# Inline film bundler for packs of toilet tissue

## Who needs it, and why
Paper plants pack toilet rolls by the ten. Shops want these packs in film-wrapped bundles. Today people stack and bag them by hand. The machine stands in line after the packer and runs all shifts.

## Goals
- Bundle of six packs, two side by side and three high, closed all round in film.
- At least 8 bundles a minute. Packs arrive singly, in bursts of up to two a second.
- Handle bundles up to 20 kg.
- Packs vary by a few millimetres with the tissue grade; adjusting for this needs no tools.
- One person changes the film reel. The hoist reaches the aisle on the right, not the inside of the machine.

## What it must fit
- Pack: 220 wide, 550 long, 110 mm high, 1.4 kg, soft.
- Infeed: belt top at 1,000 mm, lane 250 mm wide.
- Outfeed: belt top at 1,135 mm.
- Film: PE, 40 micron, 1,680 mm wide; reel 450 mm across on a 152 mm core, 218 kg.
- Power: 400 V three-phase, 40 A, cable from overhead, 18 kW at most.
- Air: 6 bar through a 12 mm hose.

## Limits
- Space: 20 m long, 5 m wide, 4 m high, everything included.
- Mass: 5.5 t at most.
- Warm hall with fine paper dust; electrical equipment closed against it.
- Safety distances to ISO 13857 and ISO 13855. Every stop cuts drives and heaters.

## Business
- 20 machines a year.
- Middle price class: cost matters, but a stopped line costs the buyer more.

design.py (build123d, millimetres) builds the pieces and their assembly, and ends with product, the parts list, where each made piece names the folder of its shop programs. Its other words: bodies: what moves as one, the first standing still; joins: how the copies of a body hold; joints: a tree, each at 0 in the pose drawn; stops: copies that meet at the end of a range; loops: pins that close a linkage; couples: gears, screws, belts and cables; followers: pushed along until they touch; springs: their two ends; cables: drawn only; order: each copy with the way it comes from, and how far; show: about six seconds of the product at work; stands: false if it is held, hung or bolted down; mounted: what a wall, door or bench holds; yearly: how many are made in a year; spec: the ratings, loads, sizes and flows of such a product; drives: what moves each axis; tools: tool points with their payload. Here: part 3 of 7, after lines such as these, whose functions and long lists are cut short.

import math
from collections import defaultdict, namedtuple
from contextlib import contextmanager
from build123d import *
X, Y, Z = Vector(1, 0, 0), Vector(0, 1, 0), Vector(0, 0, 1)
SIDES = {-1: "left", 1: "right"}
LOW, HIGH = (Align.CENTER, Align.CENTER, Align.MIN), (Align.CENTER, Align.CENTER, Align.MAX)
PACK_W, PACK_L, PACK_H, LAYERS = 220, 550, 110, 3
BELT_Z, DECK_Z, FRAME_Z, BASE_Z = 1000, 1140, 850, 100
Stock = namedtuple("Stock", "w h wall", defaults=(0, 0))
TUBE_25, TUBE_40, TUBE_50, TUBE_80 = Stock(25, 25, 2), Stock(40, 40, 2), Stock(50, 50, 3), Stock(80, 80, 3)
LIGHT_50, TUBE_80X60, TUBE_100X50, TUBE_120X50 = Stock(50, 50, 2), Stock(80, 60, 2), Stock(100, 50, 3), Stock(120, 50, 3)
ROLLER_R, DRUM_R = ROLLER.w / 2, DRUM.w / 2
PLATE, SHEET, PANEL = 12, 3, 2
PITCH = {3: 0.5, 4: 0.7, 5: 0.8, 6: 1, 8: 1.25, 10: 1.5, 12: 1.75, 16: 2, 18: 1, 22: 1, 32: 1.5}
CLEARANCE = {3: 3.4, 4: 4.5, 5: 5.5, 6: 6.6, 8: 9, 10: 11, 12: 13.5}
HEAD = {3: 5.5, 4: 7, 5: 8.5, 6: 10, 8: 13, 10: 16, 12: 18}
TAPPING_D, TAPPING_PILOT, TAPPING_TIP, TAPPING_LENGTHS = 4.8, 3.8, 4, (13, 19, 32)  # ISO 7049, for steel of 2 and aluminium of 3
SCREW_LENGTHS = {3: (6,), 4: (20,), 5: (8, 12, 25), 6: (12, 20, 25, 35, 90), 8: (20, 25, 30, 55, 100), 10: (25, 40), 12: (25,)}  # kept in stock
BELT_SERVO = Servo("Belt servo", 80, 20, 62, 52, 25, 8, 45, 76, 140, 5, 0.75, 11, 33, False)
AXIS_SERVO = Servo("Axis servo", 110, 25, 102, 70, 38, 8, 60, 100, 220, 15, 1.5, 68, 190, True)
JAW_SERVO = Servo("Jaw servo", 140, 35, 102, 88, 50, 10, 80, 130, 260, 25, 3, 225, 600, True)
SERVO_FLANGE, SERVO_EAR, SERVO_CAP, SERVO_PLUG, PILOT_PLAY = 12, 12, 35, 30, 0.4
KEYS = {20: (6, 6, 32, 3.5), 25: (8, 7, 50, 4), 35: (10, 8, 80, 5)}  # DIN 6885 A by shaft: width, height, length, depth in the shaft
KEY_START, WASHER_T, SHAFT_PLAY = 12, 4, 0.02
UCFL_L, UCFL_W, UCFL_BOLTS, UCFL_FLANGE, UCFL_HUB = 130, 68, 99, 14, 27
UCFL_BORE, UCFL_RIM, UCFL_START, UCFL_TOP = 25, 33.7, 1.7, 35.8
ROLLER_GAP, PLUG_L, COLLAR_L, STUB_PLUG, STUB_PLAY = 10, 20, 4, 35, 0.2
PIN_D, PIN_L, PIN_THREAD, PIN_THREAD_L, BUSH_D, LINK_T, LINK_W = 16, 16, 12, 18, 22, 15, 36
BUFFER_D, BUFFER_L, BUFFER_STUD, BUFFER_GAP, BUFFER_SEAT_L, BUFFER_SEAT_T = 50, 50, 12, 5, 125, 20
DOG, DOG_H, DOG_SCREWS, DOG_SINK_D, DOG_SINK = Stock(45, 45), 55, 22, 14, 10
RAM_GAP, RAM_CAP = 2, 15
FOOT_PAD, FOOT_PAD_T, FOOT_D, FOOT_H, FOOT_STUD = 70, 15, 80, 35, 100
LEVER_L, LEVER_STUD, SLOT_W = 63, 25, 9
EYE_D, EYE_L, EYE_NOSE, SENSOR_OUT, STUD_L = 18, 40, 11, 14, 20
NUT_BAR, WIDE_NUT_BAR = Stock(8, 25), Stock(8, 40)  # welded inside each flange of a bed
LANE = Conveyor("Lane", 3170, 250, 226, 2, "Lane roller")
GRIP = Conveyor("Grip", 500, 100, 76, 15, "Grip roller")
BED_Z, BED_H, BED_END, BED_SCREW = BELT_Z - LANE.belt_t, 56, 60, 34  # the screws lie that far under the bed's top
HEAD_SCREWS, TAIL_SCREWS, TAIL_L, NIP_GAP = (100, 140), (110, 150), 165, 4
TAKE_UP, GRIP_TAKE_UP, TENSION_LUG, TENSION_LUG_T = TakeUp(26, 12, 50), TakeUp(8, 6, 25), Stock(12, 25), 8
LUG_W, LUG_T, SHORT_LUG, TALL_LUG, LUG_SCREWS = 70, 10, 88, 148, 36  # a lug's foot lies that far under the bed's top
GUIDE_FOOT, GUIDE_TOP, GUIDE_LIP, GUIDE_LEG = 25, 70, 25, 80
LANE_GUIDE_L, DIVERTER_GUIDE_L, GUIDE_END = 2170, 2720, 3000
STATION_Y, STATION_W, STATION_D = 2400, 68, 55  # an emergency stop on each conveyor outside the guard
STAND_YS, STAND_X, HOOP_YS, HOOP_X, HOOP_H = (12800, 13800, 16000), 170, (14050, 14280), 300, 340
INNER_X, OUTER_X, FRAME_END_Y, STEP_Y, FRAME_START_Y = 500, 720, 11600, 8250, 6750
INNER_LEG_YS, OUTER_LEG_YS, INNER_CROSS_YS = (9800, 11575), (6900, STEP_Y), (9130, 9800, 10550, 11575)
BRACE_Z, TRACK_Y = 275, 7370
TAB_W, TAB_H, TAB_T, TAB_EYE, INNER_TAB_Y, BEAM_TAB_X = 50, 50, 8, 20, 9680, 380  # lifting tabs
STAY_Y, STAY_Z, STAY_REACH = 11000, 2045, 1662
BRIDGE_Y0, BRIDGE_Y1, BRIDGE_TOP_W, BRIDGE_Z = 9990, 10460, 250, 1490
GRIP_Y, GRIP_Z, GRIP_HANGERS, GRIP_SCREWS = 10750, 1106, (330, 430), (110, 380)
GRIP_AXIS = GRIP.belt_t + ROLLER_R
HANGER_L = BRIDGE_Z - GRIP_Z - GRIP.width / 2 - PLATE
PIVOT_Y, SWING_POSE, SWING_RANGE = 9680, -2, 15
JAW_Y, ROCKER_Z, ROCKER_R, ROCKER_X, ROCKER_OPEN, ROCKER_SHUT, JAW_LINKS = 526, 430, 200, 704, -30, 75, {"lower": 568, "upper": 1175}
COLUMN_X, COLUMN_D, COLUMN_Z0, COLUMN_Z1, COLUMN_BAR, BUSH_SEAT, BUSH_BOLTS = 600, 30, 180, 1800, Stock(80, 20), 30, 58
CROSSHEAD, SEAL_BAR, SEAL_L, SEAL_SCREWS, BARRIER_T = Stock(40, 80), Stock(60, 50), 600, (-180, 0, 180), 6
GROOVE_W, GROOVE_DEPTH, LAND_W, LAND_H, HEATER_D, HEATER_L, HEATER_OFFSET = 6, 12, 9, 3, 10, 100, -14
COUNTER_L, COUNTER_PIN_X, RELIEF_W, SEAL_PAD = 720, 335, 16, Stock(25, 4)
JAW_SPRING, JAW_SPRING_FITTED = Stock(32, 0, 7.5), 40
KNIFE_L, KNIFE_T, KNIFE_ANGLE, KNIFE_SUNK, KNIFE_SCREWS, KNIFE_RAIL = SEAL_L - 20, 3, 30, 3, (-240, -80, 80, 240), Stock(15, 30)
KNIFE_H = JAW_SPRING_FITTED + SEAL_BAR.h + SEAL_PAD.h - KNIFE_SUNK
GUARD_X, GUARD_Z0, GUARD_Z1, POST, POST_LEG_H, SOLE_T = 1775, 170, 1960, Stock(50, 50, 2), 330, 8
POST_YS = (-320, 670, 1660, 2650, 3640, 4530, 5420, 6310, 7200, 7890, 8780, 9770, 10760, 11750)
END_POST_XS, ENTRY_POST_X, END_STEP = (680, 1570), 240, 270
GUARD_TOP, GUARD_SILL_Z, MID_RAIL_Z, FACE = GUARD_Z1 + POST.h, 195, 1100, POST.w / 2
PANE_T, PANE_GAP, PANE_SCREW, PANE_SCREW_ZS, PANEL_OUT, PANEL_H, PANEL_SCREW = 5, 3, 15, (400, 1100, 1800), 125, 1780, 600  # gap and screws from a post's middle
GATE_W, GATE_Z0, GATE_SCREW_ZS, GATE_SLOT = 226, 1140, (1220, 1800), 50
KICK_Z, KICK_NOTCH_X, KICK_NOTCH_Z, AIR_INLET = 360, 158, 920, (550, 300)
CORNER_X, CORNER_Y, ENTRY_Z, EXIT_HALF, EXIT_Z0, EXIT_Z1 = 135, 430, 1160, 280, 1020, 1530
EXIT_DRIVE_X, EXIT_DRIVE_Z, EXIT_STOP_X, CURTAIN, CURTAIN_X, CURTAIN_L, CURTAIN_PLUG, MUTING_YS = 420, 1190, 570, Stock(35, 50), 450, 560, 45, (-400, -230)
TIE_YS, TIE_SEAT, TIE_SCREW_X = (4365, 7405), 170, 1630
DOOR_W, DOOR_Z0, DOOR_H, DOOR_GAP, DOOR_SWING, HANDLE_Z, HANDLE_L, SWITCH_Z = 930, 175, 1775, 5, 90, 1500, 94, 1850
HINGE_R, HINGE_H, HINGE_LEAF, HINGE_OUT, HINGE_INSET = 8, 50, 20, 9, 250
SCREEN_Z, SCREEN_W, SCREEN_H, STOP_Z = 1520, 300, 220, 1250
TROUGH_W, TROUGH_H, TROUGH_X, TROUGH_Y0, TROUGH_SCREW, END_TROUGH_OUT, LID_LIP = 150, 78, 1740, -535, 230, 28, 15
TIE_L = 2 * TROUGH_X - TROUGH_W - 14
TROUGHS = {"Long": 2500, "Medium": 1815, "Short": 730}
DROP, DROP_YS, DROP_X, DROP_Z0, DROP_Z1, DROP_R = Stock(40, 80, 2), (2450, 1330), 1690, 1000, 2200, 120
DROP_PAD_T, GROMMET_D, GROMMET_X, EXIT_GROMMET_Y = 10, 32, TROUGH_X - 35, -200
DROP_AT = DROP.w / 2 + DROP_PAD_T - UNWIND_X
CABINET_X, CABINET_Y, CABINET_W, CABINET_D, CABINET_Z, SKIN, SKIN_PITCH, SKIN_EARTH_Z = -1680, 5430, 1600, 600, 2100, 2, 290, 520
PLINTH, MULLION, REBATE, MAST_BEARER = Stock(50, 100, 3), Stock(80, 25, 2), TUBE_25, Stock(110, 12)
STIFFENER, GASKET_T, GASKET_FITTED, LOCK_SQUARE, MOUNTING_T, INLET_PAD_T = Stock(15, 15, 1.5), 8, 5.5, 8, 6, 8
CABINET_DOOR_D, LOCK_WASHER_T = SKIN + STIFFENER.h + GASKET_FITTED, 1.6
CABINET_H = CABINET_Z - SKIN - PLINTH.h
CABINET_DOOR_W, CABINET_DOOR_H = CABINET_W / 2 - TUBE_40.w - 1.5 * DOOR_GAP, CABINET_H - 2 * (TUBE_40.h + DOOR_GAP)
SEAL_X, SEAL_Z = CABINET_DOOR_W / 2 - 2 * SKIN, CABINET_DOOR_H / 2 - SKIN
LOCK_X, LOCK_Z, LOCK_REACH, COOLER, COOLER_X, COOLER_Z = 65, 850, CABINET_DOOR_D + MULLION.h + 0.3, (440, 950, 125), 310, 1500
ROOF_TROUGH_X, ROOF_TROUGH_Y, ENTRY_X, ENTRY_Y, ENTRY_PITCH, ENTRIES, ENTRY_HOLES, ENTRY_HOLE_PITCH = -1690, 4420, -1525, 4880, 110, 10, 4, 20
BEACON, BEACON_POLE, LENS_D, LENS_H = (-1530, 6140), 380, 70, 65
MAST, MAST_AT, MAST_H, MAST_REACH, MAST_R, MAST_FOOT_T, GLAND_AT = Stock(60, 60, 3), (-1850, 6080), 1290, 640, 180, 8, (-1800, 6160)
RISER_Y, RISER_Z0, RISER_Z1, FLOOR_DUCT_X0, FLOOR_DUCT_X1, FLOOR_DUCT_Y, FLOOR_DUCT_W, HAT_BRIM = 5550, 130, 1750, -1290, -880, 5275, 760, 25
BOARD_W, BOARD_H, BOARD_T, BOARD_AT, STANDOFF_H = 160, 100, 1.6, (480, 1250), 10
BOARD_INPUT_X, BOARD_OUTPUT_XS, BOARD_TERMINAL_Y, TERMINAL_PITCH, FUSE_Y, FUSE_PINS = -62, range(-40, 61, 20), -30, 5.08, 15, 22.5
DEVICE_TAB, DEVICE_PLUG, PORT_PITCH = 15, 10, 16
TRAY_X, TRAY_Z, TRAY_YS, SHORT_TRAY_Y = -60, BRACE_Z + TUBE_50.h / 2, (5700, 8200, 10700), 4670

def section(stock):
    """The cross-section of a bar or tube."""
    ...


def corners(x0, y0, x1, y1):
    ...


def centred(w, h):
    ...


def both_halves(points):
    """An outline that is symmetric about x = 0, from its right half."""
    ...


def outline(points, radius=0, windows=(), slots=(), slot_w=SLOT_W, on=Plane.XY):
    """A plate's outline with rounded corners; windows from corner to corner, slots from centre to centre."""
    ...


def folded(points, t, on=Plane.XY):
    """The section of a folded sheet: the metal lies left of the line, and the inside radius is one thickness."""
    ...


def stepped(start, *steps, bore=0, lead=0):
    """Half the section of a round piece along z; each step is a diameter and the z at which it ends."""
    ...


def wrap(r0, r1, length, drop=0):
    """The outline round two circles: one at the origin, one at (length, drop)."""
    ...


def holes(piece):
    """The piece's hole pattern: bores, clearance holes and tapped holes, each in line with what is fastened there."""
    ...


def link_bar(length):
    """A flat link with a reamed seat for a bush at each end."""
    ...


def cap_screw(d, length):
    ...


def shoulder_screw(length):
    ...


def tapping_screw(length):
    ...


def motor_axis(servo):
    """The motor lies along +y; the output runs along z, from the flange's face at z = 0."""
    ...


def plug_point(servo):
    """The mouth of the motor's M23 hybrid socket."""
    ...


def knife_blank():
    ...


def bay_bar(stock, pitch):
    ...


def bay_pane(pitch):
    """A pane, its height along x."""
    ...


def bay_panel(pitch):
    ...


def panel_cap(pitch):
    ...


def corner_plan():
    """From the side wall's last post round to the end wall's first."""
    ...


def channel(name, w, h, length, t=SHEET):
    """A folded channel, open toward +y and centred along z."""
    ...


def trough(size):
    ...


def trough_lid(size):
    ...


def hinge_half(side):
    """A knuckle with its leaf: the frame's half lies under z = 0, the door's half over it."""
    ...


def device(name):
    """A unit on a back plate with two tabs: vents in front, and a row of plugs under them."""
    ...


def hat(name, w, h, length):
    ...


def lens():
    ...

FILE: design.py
def make_rocker_lever():
    with BuildPart() as piece:
        for s in SIDES:
            extrude(wrap(50, LINK_W / 2, s * ROCKER_R), LINK_T, dir=Z)
        Hole(ROLLER_R + 0.15)
        holes("Rocker lever")
    return piece.part


def make_lower_jaw_link():
    return link_bar(JAW_LINKS["lower"])


def make_upper_jaw_link():
    return link_bar(JAW_LINKS["upper"])


def make_jaw_column():
    with BuildPart() as piece:
        extrude(section(Stock(COLUMN_D)), COLUMN_Z1 - COLUMN_Z0)
        holes("Jaw column")
    return piece.part


def make_ball_bush_block():
    with BuildPart() as piece:
        extrude(outline(both_halves([(39, 0), (39, 49), (20, 49), (16, 59.5)])), 36, both=True)
        with Locations((0, BUSH_SEAT)):
            Hole(COLUMN_D / 2 + 0.02)
        holes("Ball bush block")
    return piece.part


def make_lower_crosshead():
    with BuildPart() as piece:
        extrude(section(CROSSHEAD), 2 * (ROCKER_X - PIN_L))
        holes("Lower crosshead")
    return piece.part


def make_upper_crosshead():
    with BuildPart() as piece:
        extrude(section(CROSSHEAD), 2 * (ROCKER_X + LINK_T))
        holes("Upper crosshead")
    return piece.part


def make_lower_seal_bar():
    """The cold counter bar, on springs; the knife lies sunk in its slot."""
    with BuildPart() as piece:
        extrude(outline(centred(COUNTER_L, SEAL_BAR.w)), -SEAL_BAR.h)
        for w, top in ((GROOVE_W, 0), (RELIEF_W, -GROOVE_DEPTH)):
            with BuildSketch(Plane.XY.offset(top)):
                SlotCenterToCenter(KNIFE_L + 4, w)
            extrude(amount=-SEAL_BAR.h, mode=Mode.SUBTRACT)
        with GridLocations(2 * COUNTER_PIN_X, 1, 2, 1):
            Hole(BUSH_D / 2)
    return piece.part

def make_upper_seal_bar():
    """The heated bar. Its sealing face is z = 0: two lands with the knife's groove between them."""
    with BuildPart() as piece:
        land, half = GROOVE_W / 2 + LAND_W, SEAL_BAR.w / 2
        extrude(outline(both_halves([(half, -SEAL_BAR.h), (half, -LAND_H), (land, -LAND_H), (land, 0), (GROOVE_W / 2, 0), (GROOVE_W / 2, -GROOVE_DEPTH)]), on=Plane.YZ), SEAL_L / 2, both=True)
        holes("Upper seal bar")
        with Locations(*[Plane(Vector(h.at) + Vector(h.way) * h.depth, z_dir=h.way).location for h in HOLES["Upper seal bar"] if h.depth > HEATER_L]):
            Cone(HEATER_D / 2, 0, 0.3 * HEATER_D, align=LOW, mode=Mode.SUBTRACT)
    return piece.part


def make_heat_barrier():
    """Keeps the seal bar's heat from the crosshead and its ball bushes."""
    with BuildPart() as piece:
        extrude(outline(centred(SEAL_L, CROSSHEAD.w), 3), BARRIER_T)
        holes("Heat barrier")
    return piece.part


def make_knife():
    with BuildPart() as piece:
        add(knife_blank())
        bevel = [(KNIFE_H, 0), (KNIFE_H, KNIFE_T), (KNIFE_H - KNIFE_T / math.tan(math.radians(KNIFE_ANGLE)), KNIFE_T)]
        extrude(outline(bevel, on=Plane.YZ), KNIFE_L / 2, both=True, mode=Mode.SUBTRACT)
    return piece.part


def make_knife_rail():
    with BuildPart() as piece:
        extrude(section(KNIFE_RAIL), KNIFE_L)
        holes("Knife rail")
    return piece.part


def make_seal_pad():
    with BuildPart() as piece:
        extrude(section(SEAL_PAD), SEAL_L)
    return piece.part


def make_jaw_spring():
    with BuildPart() as piece:
        extrude(section(JAW_SPRING), JAW_SPRING_FITTED)
    return piece.part


def make_spring_pin():
    return shoulder_screw(JAW_SPRING_FITTED + SEAL_BAR.h)


def make_jaw_heater():
    with BuildPart() as piece:
        revolve(stepped(-HEATER_L, (HEATER_D, -10), (12, 0), (17, 8), lead=0.5), Axis.Z)
    return piece.part


def make_guard_post():
    with BuildPart() as piece:
        extrude(section(POST), GUARD_Z1 - GUARD_Z0)
        holes("Guard post")
    return piece.part


def make_guard_leg():
    with BuildPart() as piece:
        extrude(section(TUBE_40), POST_LEG_H - SOLE_T)
    return piece.part


def make_guard_sole():
    """The hole takes the floor anchor."""
    with BuildPart() as piece:
        extrude(outline(corners(-25, -60, 25, 25), 4), SOLE_T)
        with Locations((0, -42)):
            Hole(CLEARANCE[10] / 2)
    return piece.part


def make_infeed_header():
    with BuildPart() as piece:
        extrude(section(POST), POST_YS[13] - POST_YS[8] - 2)
        holes("Infeed header")
    return piece.part


def make_wrapper_header():
    with BuildPart() as piece:
        extrude(section(POST), POST_YS[4] - POST_YS[0] + POST.w)
        holes("Wrapper header")
    return piece.part


def make_collator_header():
    with BuildPart() as piece:
        extrude(section(POST), POST_YS[8] - POST_YS[4] - 2)
        holes("Collator header")
    return piece.part


def make_far_cabinet_header():
    with BuildPart() as piece:
        extrude(section(POST), POST_YS[8] - POST_YS[7] + POST.w)
        holes("Far cabinet header")
    return piece.part


def make_near_cabinet_header():
    with BuildPart() as piece:
        extrude(section(POST), POST_YS[5] - POST_YS[4] - 2)
        holes("Near cabinet header")
    return piece.part


def make_end_header():
    with BuildPart() as piece:
        extrude(section(POST), 2 * END_POST_XS[1] + POST.w)
        holes("End header")
    return piece.part


def make_wide_sill():
    with BuildPart() as piece:
        add(bay_bar(TUBE_40, 990))
    return piece.part


def make_medium_sill():
    with BuildPart() as piece:
        add(bay_bar(TUBE_40, 890))
    return piece.part


def make_short_sill():
    with BuildPart() as piece:
        add(bay_bar(TUBE_40, 440))
    return piece.part


def make_wide_mid_rail():
    return bay_bar(TUBE_40, 990)


def make_medium_mid_rail():
    return bay_bar(TUBE_40, 890)


def make_short_mid_rail():
    return bay_bar(TUBE_40, 440)


def make_wide_pane():
    return bay_pane(990)


def make_medium_pane():
    return bay_pane(890)


def make_short_pane():
    return bay_pane(440)


def make_medium_panel():
    with BuildPart() as piece:
        add(bay_panel(890))
        holes("Medium panel")
    return piece.part


def make_narrow_panel():
    with BuildPart() as piece:
        add(bay_panel(690))
        holes("Narrow panel")
    return piece.part


def make_operator_panel():
    with BuildPart() as piece:
        add(bay_panel(890))
        with Locations((0, PANEL_OUT, SCREEN_Z - GUARD_Z0 - PANEL_H / 2)):
            Box(SCREEN_W + 1, 10, SCREEN_H + 1, mode=Mode.SUBTRACT)
        holes("Operator panel")
    return piece.part


def make_medium_panel_cap():
    return panel_cap(890)


def make_narrow_panel_cap():
    return panel_cap(690)


def make_corner_column():
    with BuildPart() as piece:
        extrude(folded(corner_plan(), PANEL), PANEL_H / 2, both=True)
        holes("Corner column")
    return piece.part


def make_corner_cap():
    with BuildPart() as piece:
        extrude(outline(corner_plan(), 3), PANEL)
    return piece.part


def make_entry_panel():
    with BuildPart() as piece:
        extrude(outline(corners(PANE_GAP - ENTRY_POST_X, ENTRY_Z, ENTRY_POST_X - PANE_GAP, GUARD_TOP - 5), 5), PANEL)
        holes("Entry panel")
    return piece.part


def make_entry_gate():
    """Its slots set the opening to the pack's height."""
    with BuildPart() as piece:
        extrude(outline(corners(-GATE_W / 2, GATE_Z0, GATE_W / 2, GUARD_Z1 - GATE_SLOT), 5, slots=[(0, z - GATE_SLOT, 0, z) for z in GATE_SCREW_ZS], slot_w=CLEARANCE[5]), PANEL)
    return piece.part


def make_lower_entry_panel():
    """Shuts the guard beside and under the conveyor."""
    with BuildPart() as piece:
        x, top = ENTRY_POST_X - PANE_GAP, ENTRY_Z - 2
        extrude(outline(both_halves([(x, KICK_Z), (x, top), (KICK_NOTCH_X, top), (KICK_NOTCH_X, KICK_NOTCH_Z)]), 5), PANEL)
        holes("Lower entry panel")
    return piece.part


def make_kick_panel():
    """Shuts the guard round the cable tray."""
    with BuildPart() as piece:
        x, top, half = ENTRY_POST_X - PANE_GAP, KICK_Z - 2, TROUGH_W / 2 + 5
        notch = [(TRAY_X + half, top), (TRAY_X + half, TRAY_Z - 5), (TRAY_X - half, TRAY_Z - 5), (TRAY_X - half, top)]
        extrude(outline([*corners(-x, GUARD_Z0, x, top), *notch], 5), PANEL)
        holes("Kick panel")
    return piece.part


def make_air_inlet():
    with BuildPart() as piece:
        revolve(stepped(-20, (22, 0), (28, 8), (18, 35), bore=10), Axis.Z)
    return piece.part


def make_duct_pad():
    with BuildPart() as piece:
        extrude(outline(corners(-34, 0, 34, 54), 2), DROP_PAD_T)
        holes("Duct pad")
    return piece.part


def make_exit_panel():
    # The bundles leave through its window
    with BuildPart() as piece:
        extrude(outline(corners(PANE_GAP - END_POST_XS[0], GUARD_Z0, END_POST_XS[0] - PANE_GAP, GUARD_TOP - 5), 5,
                        [(-EXIT_HALF, EXIT_Z0 + 40, EXIT_HALF, EXIT_Z1), (-EXIT_DRIVE_X, EXIT_Z0, EXIT_DRIVE_X, EXIT_DRIVE_Z)]), PANEL)
        holes("Exit panel")
    return piece.part


def make_tie_seat():
    with BuildPart() as piece:
        extrude(outline(corners(-TIE_SEAT, -50, 0, 50), 2), PLATE)
        holes("Tie seat")
    return piece.part


def make_cross_tie():
    with BuildPart() as piece:
        extrude(section(TUBE_100X50), TIE_L)
        holes("Cross tie")
    return piece.part


def make_door_stile():
    with BuildPart() as piece:
        extrude(section(TUBE_25), DOOR_H)
        holes("Door stile")
    return piece.part


def make_door_rail():
    with BuildPart() as piece:
        add(bay_bar(TUBE_25, DOOR_W))
    return piece.part


def make_door_mid_rail():
    return bay_bar(Stock(25, 50, 2), DOOR_W)


def make_door_pane():
    with BuildPart() as piece:
        half, hinge = DOOR_W / 2, DOOR_H / 2 - HINGE_INSET
        notches = [(s * hinge + k * (HINGE_H + 12), y - half) for s in SIDES for k, y in ((-1, 0), (-1, HINGE_LEAF + 2), (1, HINGE_LEAF + 2), (1, 0))]
        first, *rest = centred(DOOR_H, DOOR_W)
        extrude(outline([first, *notches, *rest], 5), PANE_T)
        holes("Door pane")
    return piece.part


def make_hinge_frame_leaf():
    with BuildPart() as piece:
        add(hinge_half(-1))
        revolve(stepped(0, (8, HINGE_H + 0.3), (12, HINGE_H + 3)), Axis.Z)
        extrude(outline(corners(-4, 4, HINGE_OUT - 3, 14)), -15)
        extrude(outline(corners(-4, HINGE_R + 0.3, HINGE_OUT - 3, 14)), 15)
    return piece.part


def make_hinge_door_leaf():
    with BuildPart() as piece:
        add(hinge_half(1))
        Hole(4.06)
    return piece.part


def make_door_handle():
    with BuildPart() as piece:
        half = HANDLE_L / 2
        extrude(outline(both_halves([(half - 9, 26), (half - 9, 0), (half + 9, 0), (half + 9, 38)]), 4, on=Plane.XZ), 11, both=True)
        holes("Door handle")
    return piece.part


def make_door_switch():
    with BuildPart() as piece:
        extrude(outline(centred(90, 17), 2), 25)
        with Locations((45, 0, 12.5)):
            Cylinder(6, 24, rotation=(0, 90, 0))
        holes("Door switch")
    return piece.part


def make_door_switch_target():
    with BuildPart() as piece:
        extrude(outline(centred(146, 20), 3), 8)
        holes("Door switch target")
    return piece.part


def make_stop_button():
    with BuildPart() as piece:
        revolve(stepped(-45, (20, -12), (22, 0), (30, 20), (40, 34), lead=2), Axis.Z)
    return piece.part


def make_stop_station():
    with BuildPart() as piece:
        extrude(outline(centred(STATION_W + 2 * DEVICE_TAB, 30), 3), SHEET)
        extrude(outline(centred(STATION_W, STATION_W), 6), STATION_D)
        revolve(stepped(STATION_D, (30, STATION_D + 20), (40, STATION_D + 34)), Axis.Z)
        holes("Stop station")
    return piece.part


def make_light_curtain():
    """Its window looks along +x, and its plug goes through the panel behind it."""
    with BuildPart() as piece:
        extrude(outline(centred(CURTAIN.w, CURTAIN_L + 2 * DEVICE_TAB), 3), SHEET)
        extrude(outline(centred(CURTAIN.w, CURTAIN_L), 3), CURTAIN.h)
        extrude(section(Stock(14)), -CURTAIN_PLUG)
        with Locations((CURTAIN.w / 2, 0, CURTAIN.h - 15)):
            Box(2, CURTAIN_L - 30, 18, mode=Mode.SUBTRACT)
        holes("Light curtain")
    return piece.part


def make_panel_nut():
    with BuildPart() as piece:
        revolve(stepped(0, (30, 8), bore=22), Axis.Z)
    return piece.part


def make_touch_screen():
    with BuildPart() as piece:
        extrude(outline(centred(SCREEN_W + 40, SCREEN_H + 40), 6), 12)
        extrude(outline(centred(SCREEN_W, SCREEN_H), 3), -50)
        extrude(outline(centred(SCREEN_W - 30, SCREEN_H - 40), on=Plane.XY.offset(12)), -1, mode=Mode.SUBTRACT)
        holes("Touch screen")
    return piece.part


def make_long_trough():
    return trough("Long")


def make_medium_trough():
    return trough("Medium")


def make_short_trough():
    return trough("Short")


def make_long_lid():
    return trough_lid("Long")


def make_medium_lid():
    return trough_lid("Medium")


def make_short_lid():
    return trough_lid("Short")


def make_trough_grommet():
    with BuildPart() as piece:
        revolve(stepped(-SHEET - 2, (GROMMET_D + 3, -SHEET), (GROMMET_D, 0), (GROMMET_D + 5, 2), bore=25), Axis.Z)
    return piece.part


def make_drop_duct():
    """Leads cables from the trough down to the wrapper."""
    with BuildPart() as piece:
        with BuildLine(Plane.XZ) as path:
            FilletPolyline((0, 0), (0, DROP_Z1 - DROP_Z0), (-DROP_AT - DROP_X, DROP_Z1 - DROP_Z0), radius=DROP_R)
        sweep(section(DROP), path.line)
    return piece.part


def make_long_plinth_tube():
    with BuildPart() as piece:
        extrude(section(PLINTH), CABINET_W)
    return piece.part


def make_short_plinth_tube():
    with BuildPart() as piece:
        extrude(section(PLINTH), CABINET_D - 2 * PLINTH.w)
    return piece.part


def make_cabinet_post():
    with BuildPart() as piece:
        extrude(section(TUBE_40), CABINET_H)
        holes("Cabinet post")
    return piece.part


def make_long_cabinet_rail():
    with BuildPart() as piece:
        extrude(section(TUBE_40), CABINET_W - 2 * TUBE_40.w)
        holes("Long cabinet rail")
    return piece.part


def make_short_cabinet_rail():
    with BuildPart() as piece:
        extrude(section(TUBE_40), CABINET_D - 2 * TUBE_40.w)
    return piece.part


def make_cabinet_mullion():
    with BuildPart() as piece:
        extrude(section(MULLION), CABINET_H - 2 * TUBE_40.h)
    return piece.part


def make_rebate_stile():
    with BuildPart() as piece:
        extrude(section(REBATE), CABINET_H - 2 * TUBE_40.h)
    return piece.part


def make_rebate_rail():
    with BuildPart() as piece:
        extrude(section(REBATE), (CABINET_W - MULLION.w) / 2 - TUBE_40.w - REBATE.w)
    return piece.part


def make_mast_bearer():
    with BuildPart() as piece:
        extrude(section(MAST_BEARER), CABINET_D - 2 * TUBE_40.w)
        holes("Mast bearer")
    return piece.part


def make_upright_stiffener():
    with BuildPart() as piece:
        extrude(section(STIFFENER), SEAL_Z, both=True)
    return piece.part


def make_cross_stiffener():
    with BuildPart() as piece:
        extrude(section(STIFFENER), SEAL_X - STIFFENER.w, both=True)
    return piece.part


def make_door_gasket():
    with BuildPart() as piece:
        with BuildSketch():
            Rectangle(2 * SEAL_X, 2 * SEAL_Z)
            Rectangle(2 * (SEAL_X - STIFFENER.w), 2 * (SEAL_Z - STIFFENER.w), mode=Mode.SUBTRACT)
        extrude(amount=GASKET_T)
    return piece.part


def make_washer_m6():
    with BuildPart() as piece:
        revolve(stepped(0, (12, LOCK_WASHER_T), bore=6.4), Axis.Z)
    return piece.part


def make_cabinet_floor():
    with BuildPart() as piece:
        extrude(outline(centred(CABINET_W - 2 * TUBE_40.w, CABINET_D - 2 * TUBE_40.w), 5), SKIN)
    return piece.part


def make_cabinet_side():
    with BuildPart() as piece:
        extrude(outline(centred(CABINET_D - 16, CABINET_H - 8), 4), SKIN)
        holes("Cabinet side")
    return piece.part


def make_cabinet_switch_side():
    with BuildPart() as piece:
        extrude(outline(centred(CABINET_D - 16, CABINET_H - 8), 4), SKIN)
        holes("Cabinet switch side")
    return piece.part


def make_cabinet_back():
    with BuildPart() as piece:
        extrude(outline(centred(CABINET_H - 8, CABINET_W - 16), 4), SKIN)
        holes("Cabinet back")
    return piece.part


def make_cabinet_roof():
    with BuildPart() as piece:
        extrude(outline(centred(CABINET_W, CABINET_D), 4), SKIN)
        holes("Cabinet roof")
    return piece.part


def make_mounting_plate():
    with BuildPart() as piece:
        extrude(outline(centred(CABINET_W - 10, 1400), 4), MOUNTING_T)
        holes("Mounting plate")
    return piece.part


def make_cabinet_door():
    return channel("Cabinet door", CABINET_DOOR_W, CABINET_DOOR_D, CABINET_DOOR_H, SKIN)


def make_cooler_door():
    return channel("Cooler door", CABINET_DOOR_W, CABINET_DOOR_D, CABINET_DOOR_H, SKIN)


def make_lock_housing():
    with BuildPart() as piece:
        revolve(stepped(-30, (22, 0), (28, 5), bore=12.1), Axis.Z)
    return piece.part


def make_lock_spindle():
    with BuildPart() as piece:
        revolve(stepped(-LOCK_REACH, (16, -30.05), (12, 5.05), (16, 8)), Axis.Z)
        extrude(outline(centred(LOCK_SQUARE, LOCK_SQUARE), on=Plane.XY.offset(0.5 - SHEET - LOCK_REACH)), LOCK_REACH + 18)
        holes("Lock spindle")
    return piece.part


def make_lock_tongue():
    """Its ramps draw the door onto the gasket."""
    with BuildPart() as piece:
        extrude(wrap(10, 8, 38), SHEET)
        Box(LOCK_SQUARE + 0.3, LOCK_SQUARE + 0.3, 2 * SHEET, mode=Mode.SUBTRACT)
        for s in SIDES:
            extrude(outline([(s * 2, 0), (s * 10, 0), (s * 10, SHEET)], on=Plane.YZ.offset(15)), 35, mode=Mode.SUBTRACT)
    return piece.part


def make_cabinet_cooler():
    with BuildPart() as piece:
        w, h, d = COOLER
        extrude(outline(centred(w, h), 12), d)
        with Locations(*[(0, s * y, d) for s in SIDES for y in range(200, 420, 30)]):
            Box(w - 80, 12, 16, mode=Mode.SUBTRACT)
        holes("Cabinet cooler")
    return piece.part


def make_main_switch():
    with BuildPart() as piece:
        extrude(outline(centred(88, 88), 6), 6)
        revolve(stepped(-75, (60, 0), (56, 16)), Axis.Z)
        extrude(outline(centred(16, 66), 6), 34)
        holes("Main switch")
    return piece.part


def make_cable_entry():
    with BuildPart() as piece:
        extrude(outline(centred(76, ENTRY_PITCH - 16), 6), 10)
        with GridLocations(1, ENTRY_HOLE_PITCH, 1, ENTRY_HOLES):
            Cylinder(7.7, 2 * SHEET, align=HIGH)
        holes("Cable entry")
    return piece.part


def make_beacon_pole():
    with BuildPart() as piece:
        revolve(stepped(0, (LENS_D + 6, 5), (25, BEACON_POLE - 30), (LENS_D, BEACON_POLE)), Axis.Z)
        holes("Beacon pole")
    return piece.part


def make_blue_lens():
    return lens()


def make_amber_lens():
    return lens()


def make_green_lens():
    return lens()


def make_red_lens():
    return lens()


def make_beacon_sounder():
    return lens()


def make_supply_mast():
    with BuildPart() as piece:
        with BuildLine(Plane.XZ) as path:
            FilletPolyline((0, 0), (0, MAST_H), (-MAST_REACH, MAST_H), radius=MAST_R)
        sweep(section(MAST), path.line)
    return piece.part


def make_mast_foot():
    with BuildPart() as piece:
        extrude(outline(centred(130, 110), 6), MAST_FOOT_T)
        holes("Mast foot")
    return piece.part


def make_inlet_pad():
    with BuildPart() as piece:
        extrude(outline(centred(150, 44), 3), INLET_PAD_T)
        holes("Inlet pad")
    return piece.part


def make_supply_inlet():
    with BuildPart() as piece:
        extrude(outline(centred(150, 60), 6), 6)
        extrude(Plane((-50, 0, 40), z_dir=X) * section(Stock(76)), 100)
        holes("Supply inlet")
    return piece.part


def make_supply_gland():
    with BuildPart() as piece:
        revolve(stepped(-10, (32, 0), (40, 8), (36, 30), bore=22.2), Axis.Z)
    return piece.part


def make_gland_nut():
    with BuildPart() as piece:
        revolve(stepped(0, (40, 5), bore=32), Axis.Z)
    return piece.part


def make_roof_trough():
    """The notch lets the cables in from the roof's entries."""
    with BuildPart() as piece:
        add(channel("Roof trough", TROUGH_W, TROUGH_H, TROUGHS["Medium"]))
        start = ENTRY_Y - ROOF_TROUGH_Y - TROUGHS["Medium"] / 2
        extrude(outline(corners(30, start - 80, 2 * TROUGH_H, start + 5.2 * ENTRY_PITCH), 10, on=Plane.YZ), -TROUGH_W, mode=Mode.SUBTRACT)
        holes("Roof trough")
    return piece.part


def make_riser_duct():
    return hat("Riser duct", TROUGH_W, 60, RISER_Z1 - RISER_Z0)


def make_floor_duct():
    return hat("Floor duct", FLOOR_DUCT_W, 60, FLOOR_DUCT_X1 - FLOOR_DUCT_X0)


def make_fuse_board():
    """Shares out the 24 V over six fuses, each with its lamp."""
    with BuildPart() as piece:
        extrude(outline(centred(BOARD_W, BOARD_H)), BOARD_T)
        with Locations(*[(x - TERMINAL_PITCH / 2, FUSE_Y) for x in BOARD_OUTPUT_XS]):
            Hole(1.35)
        holes("Fuse board")
    return piece.part


def make_board_spacer():
    with BuildPart() as piece:
        with BuildSketch():
            RegularPolygon(2.75, 6, major_radius=False)
        extrude(amount=STANDOFF_H)
        Cylinder(1.5, 5, align=HIGH)
        holes("Board spacer")
    return piece.part


def make_servo_drive():
    return device("Servo drive")


def make_supply_module():
    return device("Supply module")


def make_terminal_rail():
    return device("Terminal rail")


def make_motion_controller():
    return device("Motion controller")


def make_safety_controller():
    return device("Safety controller")


def make_power_supply():
    return device("Power supply")


def make_circuit_breaker():
    return device("Circuit breaker")


def make_line_contactor():
    return device("Line contactor")


def make_heater_relay():
    return device("Heater relay")


def make_long_tray():
    return channel("Long tray", TROUGH_W, 40, TROUGHS["Long"])


def make_short_tray():
    return channel("Short tray", TROUGH_W, 40, TROUGHS["Short"])


def make_valve_terminal():
    return device("Valve terminal")


def make_heater_box():
    return device("Heater box")


def make_air_unit():
    return device("Air unit")


def make_screw_m3x6():
    return cap_screw(3, 6)


def make_screw_m4x20():
    return cap_screw(4, 20)


def make_screw_m5x8():
    return cap_screw(5, 8)


def make_screw_m5x12():
    return cap_screw(5, 12)


def make_screw_m5x25():
    return cap_screw(5, 25)


def make_screw_m6x12():
    return cap_screw(6, 12)


def make_screw_m6x20():
    return cap_screw(6, 20)


def make_screw_m6x25():
    return cap_screw(6, 25)


def make_screw_m6x35():
    return cap_screw(6, 35)


def make_screw_m6x90():
    return cap_screw(6, 90)


def make_screw_m8x20():
    return cap_screw(8, 20)


def make_screw_m8x25():
    return cap_screw(8, 25)


def make_screw_m8x30():
    return cap_screw(8, 30)


def make_screw_m8x55():
    return cap_screw(8, 55)


def make_screw_m8x100():
    return cap_screw(8, 100)


def make_screw_m10x25():
    return cap_screw(10, 25)


def make_screw_m10x40():
    return cap_screw(10, 40)


def make_screw_m12x25():
    return cap_screw(12, 25)


def make_tapping_screw_13():
    return tapping_screw(13)


def make_tapping_screw_19():
    return tapping_screw(19)


def make_tapping_screw_32():
    return tapping_screw(32)


# The layout: where each copy stands, on which body, how it is fastened, and in which order it goes in.
Drilling = namedtuple("Drilling", "at way d depth pitch")
Bench = namedtuple("Bench", "place body steps")
PLACES, HOLES, BODIES, WHERE = defaultdict(list), defaultdict(list), defaultdict(list, frame=[]), {}
JOINS, JOINTS, COUPLES, LOOPS, STOPS, DRIVES, ORDER, MOUNTED, CABLES, FOLLOWERS, SPRINGS = ([] for _ in range(11))
SOCKETS, LEGS, BRACES, TIE_SEATS = {}, {}, {}, {}
FILM_VALVES, STACKER_VALVES, SEALER_VALVES = (f"Valve terminal-{k}" for k in (1, 2, 3))
BENCHES = [Bench(Location(), "frame", ORDER)]


def frame(origin, z=Z, x=None):
    return Plane(origin, x_dir=x or (Y if abs(z.X) > 0.9 else X), z_dir=z).location


def across(length, y, z):
    """A bar that lies across the machine, centred."""
    return frame((-length / 2, y, z), X)


def along(x, y, z):
    """A bar that runs upstream from y."""
    return frame((x, y, z), Y, -X)


def upright(side, inner, y=0, z=0, t=PLATE):
    """A side plate whose inner face stands that far from the middle; its outline is drawn in y and z."""
    return frame((inner if side > 0 else -inner - t, y, z), X)


def point(place, p=(0, 0, 0)):
    return (place * Pos(Vector(p))).position


def way(place, v):
    return point(place, v) - place.position


def xyz(v, digits=4):
    return tuple(round(c, digits) + 0.0 for c in v)


def both(name, value):
    return {f"{hand} {name}": value for hand in SIDES.values()}


def here(p):
    return xyz(point(BENCHES[-1].place, p))


def toward(v):
    return xyz(way(BENCHES[-1].place, v), 7)


def step(copies, come):
    """come: the move from its place outward, a list of such moves, or how it is laid in place."""
    if isinstance(come, str):
        BENCHES[-1].steps.append({"put": copies, "in_place": come})
    elif isinstance(come, list):
        BENCHES[-1].steps.append({"put": copies, "path": [toward(move) for move in come]})
    elif come is not None:
        BENCHES[-1].steps.append({"put": copies, "from": toward(come.normalized()), "travel": round(come.length)})


def join(how, copy, *others):
    JOINS.extend([copy, other, how] for other in others)


def put(piece, place, come=Z * 300, body=None, weld=()):
    PLACES[piece].append(BENCHES[-1].place * place)
    copy = f"{piece}-{len(PLACES[piece])}"
    WHERE[copy] = PLACES[piece][-1]
    BODIES[body or BENCHES[-1].body].append(copy)
    join("weld", copy, *weld)
    step([copy], come)
    return copy


@contextmanager
def within(place=Location(), body=None):
    """What follows is placed in this frame, on this body."""
    BENCHES.append(Bench(BENCHES[-1].place * place, body or BENCHES[-1].body, BENCHES[-1].steps))
    yield
    BENCHES.pop()


@contextmanager
def group(name, come=Z * 2200, body=None):
    """What follows is built aside and goes in as one."""
    BENCHES.append(Bench(BENCHES[-1].place, body or BENCHES[-1].body, []))
    yield
    steps = BENCHES.pop().steps
    BENCHES[-1].steps.append({"group": name, "steps": steps})
    step([f"@{name}"], come)


def drill(copy, at, out, d, depth, pitch=0):
    """A hole in that copy's piece, in the face that looks along out."""
    local = WHERE[copy].inverse() * BENCHES[-1].place
    hole = Drilling(xyz(point(local, at)), xyz(way(local, -out), 7), d, depth, pitch)
    pattern = HOLES[copy.rpartition("-")[0]]
    if hole not in pattern:
        pattern.append(hole)


def tap(copy, at, out, d, bite):
    drill(copy, at, out, d, bite + 2 * PITCH[d], PITCH[d])


def screws(d, grip, through, into, seats, out, bite=None, body=None, come=None):
    """Cap screws whose heads bear at seats, through grip of one copy (or of several, each with its thickness) into tapped holes of another; all go in with thread locker."""
    length = next(n for n in SCREW_LENGTHS[d] if n >= grip + (bite or d))
    copies = []
    for seat in map(Vector, seats):
        face = seat
        for copy, t in [(through, grip)] if isinstance(through, str) else through:
            drill(copy, face, out, CLEARANCE[d], t)
            face = face - out * t
        tap(into, seat - out * grip, out, d, length - grip)
        copies.append(put(f"Screw M{d}x{length}", frame(seat, out), None, body))
    step(copies, come or out * (length + 2))
    return copies


def sheet_screws(grip, through, into, seats, out, body=None, come=None):
    """Tapping screws, which hold covers and light units to a tube's wall or a sheet."""
    length = next(n for n in TAPPING_LENGTHS if n >= grip + SHEET + TAPPING_TIP)
    copies = []
    for seat in map(Vector, seats):
        drill(through, seat, out, CLEARANCE[5], grip)
        drill(into, seat - out * grip, out, TAPPING_PILOT, SHEET)
        copies.append(put(f"Tapping screw {length}", frame(seat, out), None, body))
    step(copies, come or out * (length + 2))


def earth_stud(name, copy, seat, out):
    put("Earth stud", frame(seat, out), out * 40, weld=[copy])
    SOCKETS[f"{name} earth"] = BENCHES[-1].body, Vector(here(Vector(seat) + out * STUD_L)), Vector(toward(out))


def lifting_tab(on, seat, across_it):
    put("Lifting tab", frame(Vector(seat) - across_it * TAB_T / 2, across_it, Z.cross(across_it)), Z * 60, weld=[on])


def lever(into, seat, out=Z, handle=None, grip=PLATE):
    """A clamping lever through a slot."""
    tap(into, Vector(seat) - out * grip, out, 8, LEVER_STUD - grip)
    return put("Clamping lever", frame(seat, out, handle), out * 30)


def photo_eye(name, plate, seat, out, piece="Photo eye"):
    tap(plate, seat, out, EYE_D, 16)
    put(piece, frame(seat, out), out * 30)
    SOCKETS[name] = BENCHES[-1].body, Vector(here(Vector(seat) + out * EYE_L)), Vector(toward(out))


def foot(x, y, welded_to, come=-Z * 50, z=BASE_Z - FOOT_PAD_T):
    """A tapped pad; the levelling foot is screwed in after welding."""
    pad = put("Foot pad", Pos(x, y, z), come, weld=welded_to)
    tap(pad, (x, y, z), -Z, 16, FOOT_PAD_T)
    return Pos(x, y, 0)


def level(places):
    feet = [put("Levelling foot", place, None) for place in places]
    MOUNTED.extend(feet)
    step(feet, -Z * 60)


def joint(kind, name, at, axis, on=None, **more):
    """A joint, and the body of the same name that it moves."""
    JOINTS.append({"name": name, "type": kind, "on": on or BENCHES[-1].body, "moves": name, "at": here(at), "axis": toward(axis), **more})


def flange_unit(plate, place, body, bore=40):
    """A flange unit on a plate's face; z points away from the plate."""
    with within(place):
        if bore:
            drill(plate, (0, 0, 0), Z, bore, PLATE)
        housing, ring = put("Flange unit housing", Pos(), None), put("Flange unit ring", Pos(), None, body)
        step([housing, ring], Z * 80)
        screws(12, UCFL_FLANGE, housing, plate, [(side * UCFL_BOLTS / 2, 0, UCFL_FLANGE) for side in SIDES], Z, 11)
    return ring


def grub(hub, place, body, z=UCFL_TOP - 5, shaft=UCFL_BORE - SHAFT_PLAY, rim=UCFL_RIM):
    """A grub screw through a hub, down on its shaft."""
    with within(place):
        drill(hub, (0, rim / 2, z), Y, 6, (rim - shaft) / 2 + 2, PITCH[6])
        put("Grub screw", frame((0, shaft / 2 + 6, z), Y), Y * (rim / 2), body)


def gear_drive(name, servo, plate, shaft, place, drives=None, **rating):
    """A gear motor on a plate's face, keyed to the shaft of the body of that name; z points away from the plate, y along the motor."""
    w, _, length, depth = KEYS[servo.bore]
    top, rotor_body = SERVO_FLANGE + servo.case, f"{name} rotor"
    with within(place):
        drill(plate, (0, 0, 0), Z, servo.pilot + PILOT_PLAY, PLATE)
        put(f"Key {w}", frame((servo.bore / 2 - depth, 0, KEY_START + length / 2), X, Z), X * 15, name)
        unit = [put(f"{servo.name} {part}", Pos(), None, body) for part, body in (("gearbox", None), ("stator", None), ("output", name), ("rotor", rotor_body))]
        case, stator, output, rotor = unit
        step(unit, Z * (top + 6))
        screws(servo.bolt, SERVO_FLANGE, case, plate, [(x, y, SERVO_FLANGE) for x, y in centred(2 * servo.bolt_x, 2 * servo.bolt_y)], Z, 10, come=Z * (servo.case + 25))
        washer = put("Large end washer" if servo is JAW_SERVO else "End washer", Pos(0, 0, top), Z * 50, name)
        screws(8, WASHER_T + 1, washer, shaft, [(0, 0, top + WASHER_T)], Z, 12, name, Z * 50)
        joint("hinge", rotor_body, motor_axis(servo).origin, Y)
        SOCKETS[name] = BENCHES[-1].body, Vector(here(plug_point(servo))), Vector(toward(Z))
    COUPLES.append({"follows": rotor_body, "drive": name, "ratio": servo.ratio, "between": [rotor, output], "unit": True})
    DRIVES.append({"joint": drives or name, "by": [stator, rotor], "rated": servo.rated, "peak": servo.peak, "speed": 18000 / servo.ratio, "brake": servo.brake, **rating})


def driven_roller(name, tube, width, place, plates, servo=BELT_SERVO, kind="Roller", bore=40):
    """A welded roller between two plates (bearing side, motor side); z runs along it from its middle to the motor."""
    end, face = width / 2 - ROLLER_GAP, width / 2 + PLATE
    with within(place):
        with group(name, Z * (width + 100), name):
            shell = put(tube, Pos(0, 0, -end))
            shaft = put(f"{kind} drive stub", Pos(0, 0, end), Z * 40, weld=[shell])
            put(f"{kind} bearing stub", frame((0, 0, -end), -Z), -Z * 40, weld=[shell])
        joint("hinge", name, (0, 0, 0), Z)
        seat = frame((0, 0, -face), -Z)
        grub(flange_unit(plates[0], seat, name, bore), seat, name)
        gear_drive(name, servo, plates[1], shaft, Pos(0, 0, face))
    return shell


def idler(name, tube, width, centre, plates, come=Z * 300, grip=PLATE, sleeve=None, ends="Roller"):
    """A free roller across x, screwed between two plates (left, right); slotted plates are given as ()."""
    with within(Pos(centre)):
        with group(name, come):
            shell, spindles = put(tube, across(width - 2 * ROLLER_GAP, 0, 0), body=name), []
            for side in SIDES:
                end = frame((side * width / 2, 0, 0), X * -side)
                cup, spindle = put(f"{ends} bearing cup", end, None, name), put(f"{ends} bearing spindle", end, None)
                step([cup, spindle], X * side * 40)
                join("press", cup, shell)
                spindles.append(spindle)
            if sleeve:
                join("glue", shell, shell := put(sleeve, frame((0, 0, 0), X), X * width, name))
        for side, plate, spindle in zip(SIDES, plates, spindles):
            screws(10, grip, plate, spindle, [(side * (width / 2 + grip), 0, 0)], X * side)
        joint("hinge", name, (0, 0, 0), X)
    return shell


def last_spindles():
    """The left and right spindle of the idler that was built last."""
    return [f"Roller bearing spindle-{len(PLACES['Roller bearing spindle']) - k}" for k in (1, 0)]


def run_belt(copy, name, head, tail):
    COUPLES.append({"follows": f"{name} idler", "drive": name, "between": [tail, head], "belt": copy})
    return copy


def belt(piece, place, name, head, tail):
    return run_belt(put(piece, place, "wound"), name, head, tail)  # threaded round its rollers open and spliced there, and changed the same way


def link(piece, name, start, end, normal, come):
    """A bushed link from start toward end; its thickness lies along normal."""
    start, end = Vector(start), Vector(end)
    with group(name, come, name):
        bar = put(piece, frame(start, normal, (end - start).normalized()))
        for centre in (start, end):
            join("press", put("Link bush", frame(centre, normal), normal * 30), bar)
    return bar

def link_pin(into, seat, out, body=None, then=()):
    tap(into, seat, out, PIN_THREAD, PIN_THREAD_L)
    clear = out * (PIN_L + PIN_THREAD_L + 3)
    return put("Link pin", frame(seat, out), [clear, *then] if then else clear, body)


def ram_unit(name, size, place, out, come, moves):
    """A guided cylinder, its slide drawn that far out."""
    with within(place):
        body, slide = put(f"{size.name} body", Pos(), None), put(f"{size.name} slide", Pos(0, 0, out), None, moves)
        for port, z in (("front", -RAM_CAP), ("rear", RAM_CAP - size.length)):
            SOCKETS[f"{name} {port}"] = BENCHES[-1].body, Vector(here((0, size.h / 2 + 12, z))), Vector(toward(Y))
        SOCKETS[f"{name} switches"] = BENCHES[-1].body, Vector(here((size.w / 4, size.h / 2, -size.length / 2))), Vector(toward(Y))
    step([body, slide], come)
    return body, slide


def screw_ram(size, place, body, shelf, t):
    with within(place):
        screws(6, t, shelf, body, [(x, -size.h / 2 - t, z - size.length / 2) for x, z in centred(size.bore + 15, size.length - 60)], -Y, 9)


def sunk_screws(size, slide, into, spots, out, come, body=None):
    """Through counterbores in the back of a cylinder's tool plate."""
    for spot in spots:
        drill(slide, spot + out * size.plate, out, 11, 6)
    screws(6, size.plate - 6, slide, into, [spot + out * (size.plate - 6) for spot in spots], out, 9, body, come)


def ram(name, size, place, shelf, out, come, speed):
    """A guided cylinder on a shelf, with its joint."""
    body, slide = ram_unit(name, size, place, out, come, name)
    DRIVES.append({"joint": name, "by": [body, slide], "rated": size.newtons, "peak": size.newtons, "speed": speed})
    screw_ram(size, place, body, *shelf)
    joint("slide", name, place.position, way(place, Z), range=[-out, size.stroke - out])
    return slide


def buffer_dog(on, seat, out, run, body, aside):
    """A dog on the moving part of an axis; its two sunk screws lie in line with the run."""
    dog = put("Buffer dog", frame(seat, out, run), out * 60, body)
    spots = [Vector(seat) + out * DOG_H + run * k * DOG_SCREWS / 2 for k in SIDES]
    for spot in spots:
        drill(dog, spot, out, DOG_SINK_D, DOG_SINK)
    screws(8, DOG_H - DOG_SINK, dog, on, [spot - out * DOG_SINK for spot in spots], out, body=body, come=[out * 70, aside])
    return dog


def end_buffer(on, seat, out, aside):
    """Screwed into its seat on the frame by hand."""
    tap(on, seat, out, 8, BUFFER_STUD)
    return put("End buffer", frame(seat, out), [out * 100, aside])


def to_buffers(working):
    return [end + s * BUFFER_GAP for s, end in zip(SIDES, working)]


def pack(place, on, body=None, come=Z * 20):
    copy = put("Tissue pack", place, come, body)
    join("rests", copy, *on)
    return copy


def riding_pack(name, at, axis, travel, come, layers=1, gripped=False, back=0, **more):
    """Packs that lie there or are gripped, and come away along the axis."""
    below = []
    for k in range(layers):
        below = [pack(Pos(Vector(at) + Z * k * PACK_H), below, name, come)]
    joint("slide", name, at, axis, range=[-back, travel], **{"comes_out" if gripped else "loose": True}, **more)


def lugs(kind, y, z, welded_to, piece="Tall lug"):
    """Two lugs on a cross member, between which a bed is screwed."""
    return [(put(piece, upright(side, kind.width / 2, y, z, LUG_T), Z * 100, weld=[welded_to]), side, y) for side in SIDES]


def slider_bed(kind, z=0):
    """A bed with its two nut bars."""
    sheet = put(f"{kind.name} bed", along(0, BED_END, z))
    return sheet, [put(f"{kind.name} nut bar", along(s * (kind.width / 2 - SHEET - NUT_BAR.w / 2), BED_END, z - BED_SCREW), -Z * 60, weld=[sheet]) for s in SIDES]


def bed_screws(parts, slider, seats, out):
    """M6 through parts, each with its thickness, and the bed's flange, into the nut bar behind it."""
    sheet, bars = slider
    screws(6, sum(t for _, t in parts) + SHEET, [*parts, (sheet, SHEET)], min(bars, key=lambda bar: abs(point(WHERE[bar].inverse(), here(seats[0])).X)), seats, out)


def tension_lug(plate, side, head, take_up):
    """A tapped lug on a slotted plate; head is the seat of the idler's screw."""
    at = Vector(head) + Vector(side * TENSION_LUG.w / 2, -HEAD[10] / 2 - take_up.slack - TENSION_LUG_T)
    lug = put("Tension lug", along(*at), X * side * 30, weld=[plate])
    tap(lug, at, -Y, 6, TENSION_LUG_T)


def tension_screw(side, head, take_up):
    """Pushes the idler's screw along its slot, to stretch and to track the belt."""
    at = Vector(head) + Vector(side * TENSION_LUG.w / 2, -HEAD[10] / 2 - take_up.screw)
    put(f"Tension screw {take_up.screw}", frame(at, -Y, Z), [-Y * (take_up.slack + TENSION_LUG_T + 1), X * side * 40])


def screw_bed(kind, slider, pairs, top):
    for lug, side, y in pairs:
        bed_screws([(lug, LUG_T)], slider, [(side * (kind.width / 2 + LUG_T), y + s * LUG_SCREWS / 2, top - BED_SCREW) for s in SIDES], X * side)


def conveyor(name, kind, hand, guide=None, drum=False, belt_x=0, mount=None, covered=False, head_as=None):
    """A belt conveyor: its bed's top is z = 0, its drive roller lies at y = 0, and its gear motor on the side of hand. Spacers widen its head to that of head_as."""
    half, r, wide, tails = kind.width / 2, kind.r, head_as or kind, {}
    slider, heads = slider_bed(kind), {}
    turned = frame(Z * PLATE, -Z) if drum else Pos()  # a drum's tail plates are turned over, their screws above the axle
    tail_z = way(turned, Y).Y * (ROLLER_R - BED_SCREW) - r
    if mount:
        mount(slider)
    for side in SIDES:
        head_plate = ("Drum motor plate" if side == hand else "Drum bearing plate") if drum else "Head plate"
        spacers = [(put("Head spacer", frame((side * half, sum(HEAD_SCREWS) / 2, -BED_SCREW), X * side), X * side * 30), wide.width / 2 - half)] if head_as else []
        heads[side] = put(head_plate, upright(side, wide.width / 2, 0, -r), X * side * 30)
        bed_screws([(heads[side], PLATE), *spacers], slider, [(side * (wide.width / 2 + PLATE), y, -BED_SCREW) for y in HEAD_SCREWS], X * side)
        with group(f"{name} tail plate {SIDES[side]}", X * side * 30):
            tails[side] = put("Tail plate", upright(side, half, kind.length, -r) * turned)
            tension_lug(tails[side], side, (side * (half + PLATE), kind.length, -r), TAKE_UP)
    covers = [(put("Nip cover", along(0, kind.length, 0), -Z * 80), PANEL)] if covered else []
    for side in SIDES:
        bed_screws([*covers, (tails[side], PLATE)], slider, [(side * (half + PLATE + PANEL * covered), kind.length - y, tail_z) for y in TAIL_SCREWS], X * side)
        if guide:
            piece, length = guide
            middle = GUIDE_END - length / 2
            rail = put(piece, frame((side * half, middle, 0), Y * -side, X * side), [X * side * 30, Z * 100, Y * length])
            bed_screws([(rail, SHEET)], slider, [(side * (half + SHEET), middle + k * (length - GUIDE_LEG) / 2, -BED_SCREW) for k in (-1, 0, 1)], X * side)
    axis, plates = frame((0, 0, -r), X * hand, Z * -hand), (heads[-hand], heads[hand])
    if drum:
        head = driven_roller(name, kind.tube, kind.width, axis, plates, AXIS_SERVO, "Drum")
    else:
        head = driven_roller(name, wide.tube, wide.width, axis, plates, bore=0)
    tail = idler(f"{name} idler", kind.tube, kind.width, (0, kind.length, -r), ((), ()), Y * 80, ends="Nip" if drum else "Roller")
    for side in SIDES:
        tension_screw(side, (side * (half + PLATE), kind.length, -r), TAKE_UP)
    return slider, belt(f"{kind.name} belt", frame((belt_x, 0, -r), X), name, head, tail)


def grip_unit(name, side, gap, y, z, come):
    """An upright side belt that hangs in two slots; its drive roller is upstream, its gear motor on top."""
    half, x = GRIP.width / 2, side * (gap / 2 + GRIP_AXIS)
    with group(f"{name} unit", come), within(frame((x, y, z), X * -side, Z * -side)):
        up = -side
        slider, plates, hangers = slider_bed(GRIP, ROLLER_R), {}, []
        tail = idler(f"{name} idler", GRIP.tube, GRIP.width, (0, GRIP.length, 0), (), Y * 80)
        band = put("Grip belt", frame((0, 0, 0), X), X * 150)
        for s in (up, -up):
            with group(f"{name} plate {SIDES[s]}", X * s * 30):
                plates[s] = put("Grip plate", upright(s, half))
                tension_lug(plates[s], s, (s * (half + PLATE), GRIP.length, 0), GRIP_TAKE_UP)
                for at in GRIP_HANGERS if s == up else ():
                    hangers.append(put("Grip hanger", frame((s * (half + PLATE), at, 0), X * s), X * s * 30))
            bed_screws([(plates[s], PLATE)], slider, [(s * (half + PLATE), at, ROLLER_R - BED_SCREW) for at in GRIP_SCREWS], X * s)
        for hanger, at in zip(hangers, GRIP_HANGERS):
            join("weld", hanger, plates[up])
        for s, spindle in zip(SIDES, last_spindles()):
            screws(10, PLATE, (), spindle, [(s * (half + PLATE), GRIP.length, 0)], X * s)
            tension_screw(s, (s * (half + PLATE), GRIP.length, 0), GRIP_TAKE_UP)
        head = driven_roller(name, GRIP.tube, GRIP.width, frame((0, 0, 0), X * up, Y * -up), (plates[-up], plates[up]), bore=0)
        run_belt(band, name, head, tail)
    for hanger, at in zip(hangers, GRIP_HANGERS):
        lever(hanger, (x, y - at, z + half + HANGER_L + 2 * PLATE), handle=X * side)


def elbow(a, b, ra, rb, hand):
    """The point in a plane that lies ra from a and rb from b."""
    a, b = Vector(a), Vector(b)
    d = (b - a).length
    run = (ra ** 2 - rb ** 2 + d ** 2) / (2 * d)
    return a + (b - a) * (run / d) + Z.cross(b - a) * (hand * math.sqrt(ra ** 2 - run ** 2) / d)


def infeed_frame():
    t, z, feet = TUBE_50.w, FRAME_Z - TUBE_50.h / 2, []
    with group("infeed frame"):
        step_tube = put("Outer cross tube", across(2 * OUTER_X - t, STEP_Y, z))
        inner = {s: put("Inner rail", along(s * INNER_X, STEP_Y + t / 2, z), weld=[step_tube]) for s in SIDES}
        outer = {s: put("Outer rail", along(s * OUTER_X, FRAME_START_Y, z), weld=[step_tube]) for s in SIDES}
        cross = [put("Inner cross tube", across(2 * INNER_X - t, y, z), weld=inner.values()) for y in INNER_CROSS_YS]
        put("Track tube", across(2 * OUTER_X - t, TRACK_Y, z), weld=outer.values())
        for rails, x, ys, brace in ((outer, OUTER_X, OUTER_LEG_YS, "Outer cross tube"), (inner, INNER_X, INNER_LEG_YS, "Inner cross tube")):
            for y in ys:
                LEGS[y] = {s: put("Frame leg", Pos(s * x, y, BASE_Z), -Z * 100, weld=[rails[s]]) for s in SIDES}
                BRACES[y] = put(brace, across(2 * x - t, y, BRACE_Z), -Z * 300, weld=LEGS[y].values())
                feet += [foot(s * x, y, [LEGS[y][s]]) for s in SIDES]
        deck = put("Swing deck", Pos(0, PIVOT_Y, FRAME_Z), weld=cross[:2])
        pairs = lugs(LANE, INNER_CROSS_YS[2], FRAME_Z, cross[2])
        sides = {}
        for s in SIDES:
            put("Low rail", along(s * INNER_X, STEP_Y + t / 2, BRACE_Z), X * s * 100, weld=[BRACES[STEP_Y], LEGS[INNER_LEG_YS[0]][s]])
            sides[s] = put("Bridge side", upright(s, INNER_X - PLATE / 2, BRIDGE_Y0, FRAME_Z), weld=[inner[s]])
            lifting_tab(outer[s], (s * OUTER_X, STEP_Y, FRAME_Z), X)
            lifting_tab(inner[s], (s * INNER_X, INNER_TAB_Y, FRAME_Z), X)
            post = put("Stay post", Pos(s * INNER_X, STAY_Y, FRAME_Z), weld=[inner[s]])
            arm = put("Stay arm", frame((s * (INNER_X - TUBE_25.w / 2), STAY_Y, STAY_Z + TUBE_25.h / 2), X * s), weld=[post])
            put("Stay tab", frame((s * STAY_REACH, STAY_Y, STAY_Z), X * s), X * s * 30, weld=[arm])
            put("Stay gusset", frame((s * (INNER_X + TUBE_25.w / 2), STAY_Y + s * SHEET / 2, STAY_Z), Y * -s, X * s), Y * 50, weld=[post, arm])
        earth_stud("infeed", BRACES[STEP_Y], (-300, STEP_Y, BRACE_Z + t / 2), Z)
        put("Bridge top", Pos(0, BRIDGE_Y1, BRIDGE_Z), weld=sides.values())
        level(feet)
    return deck, sides, pairs


def stand(y):
    with group(f"stand at {y}"):
        head = put("Stand head", across(2 * STAND_X + TUBE_50.w, y, FRAME_Z - TUBE_50.h / 2))
        pairs = lugs(LANE, y, FRAME_Z, head)
        legs = {s: put("Frame leg", Pos(s * STAND_X, y, BASE_Z), -Z * 100, weld=[head]) for s in SIDES}
        BRACES[y] = put("Stand brace", across(2 * STAND_X - TUBE_50.w, y, BRACE_Z), -Z * 300, weld=legs.values())
        level([foot(s * STAND_X, y, [legs[s]]) for s in SIDES])
    return pairs
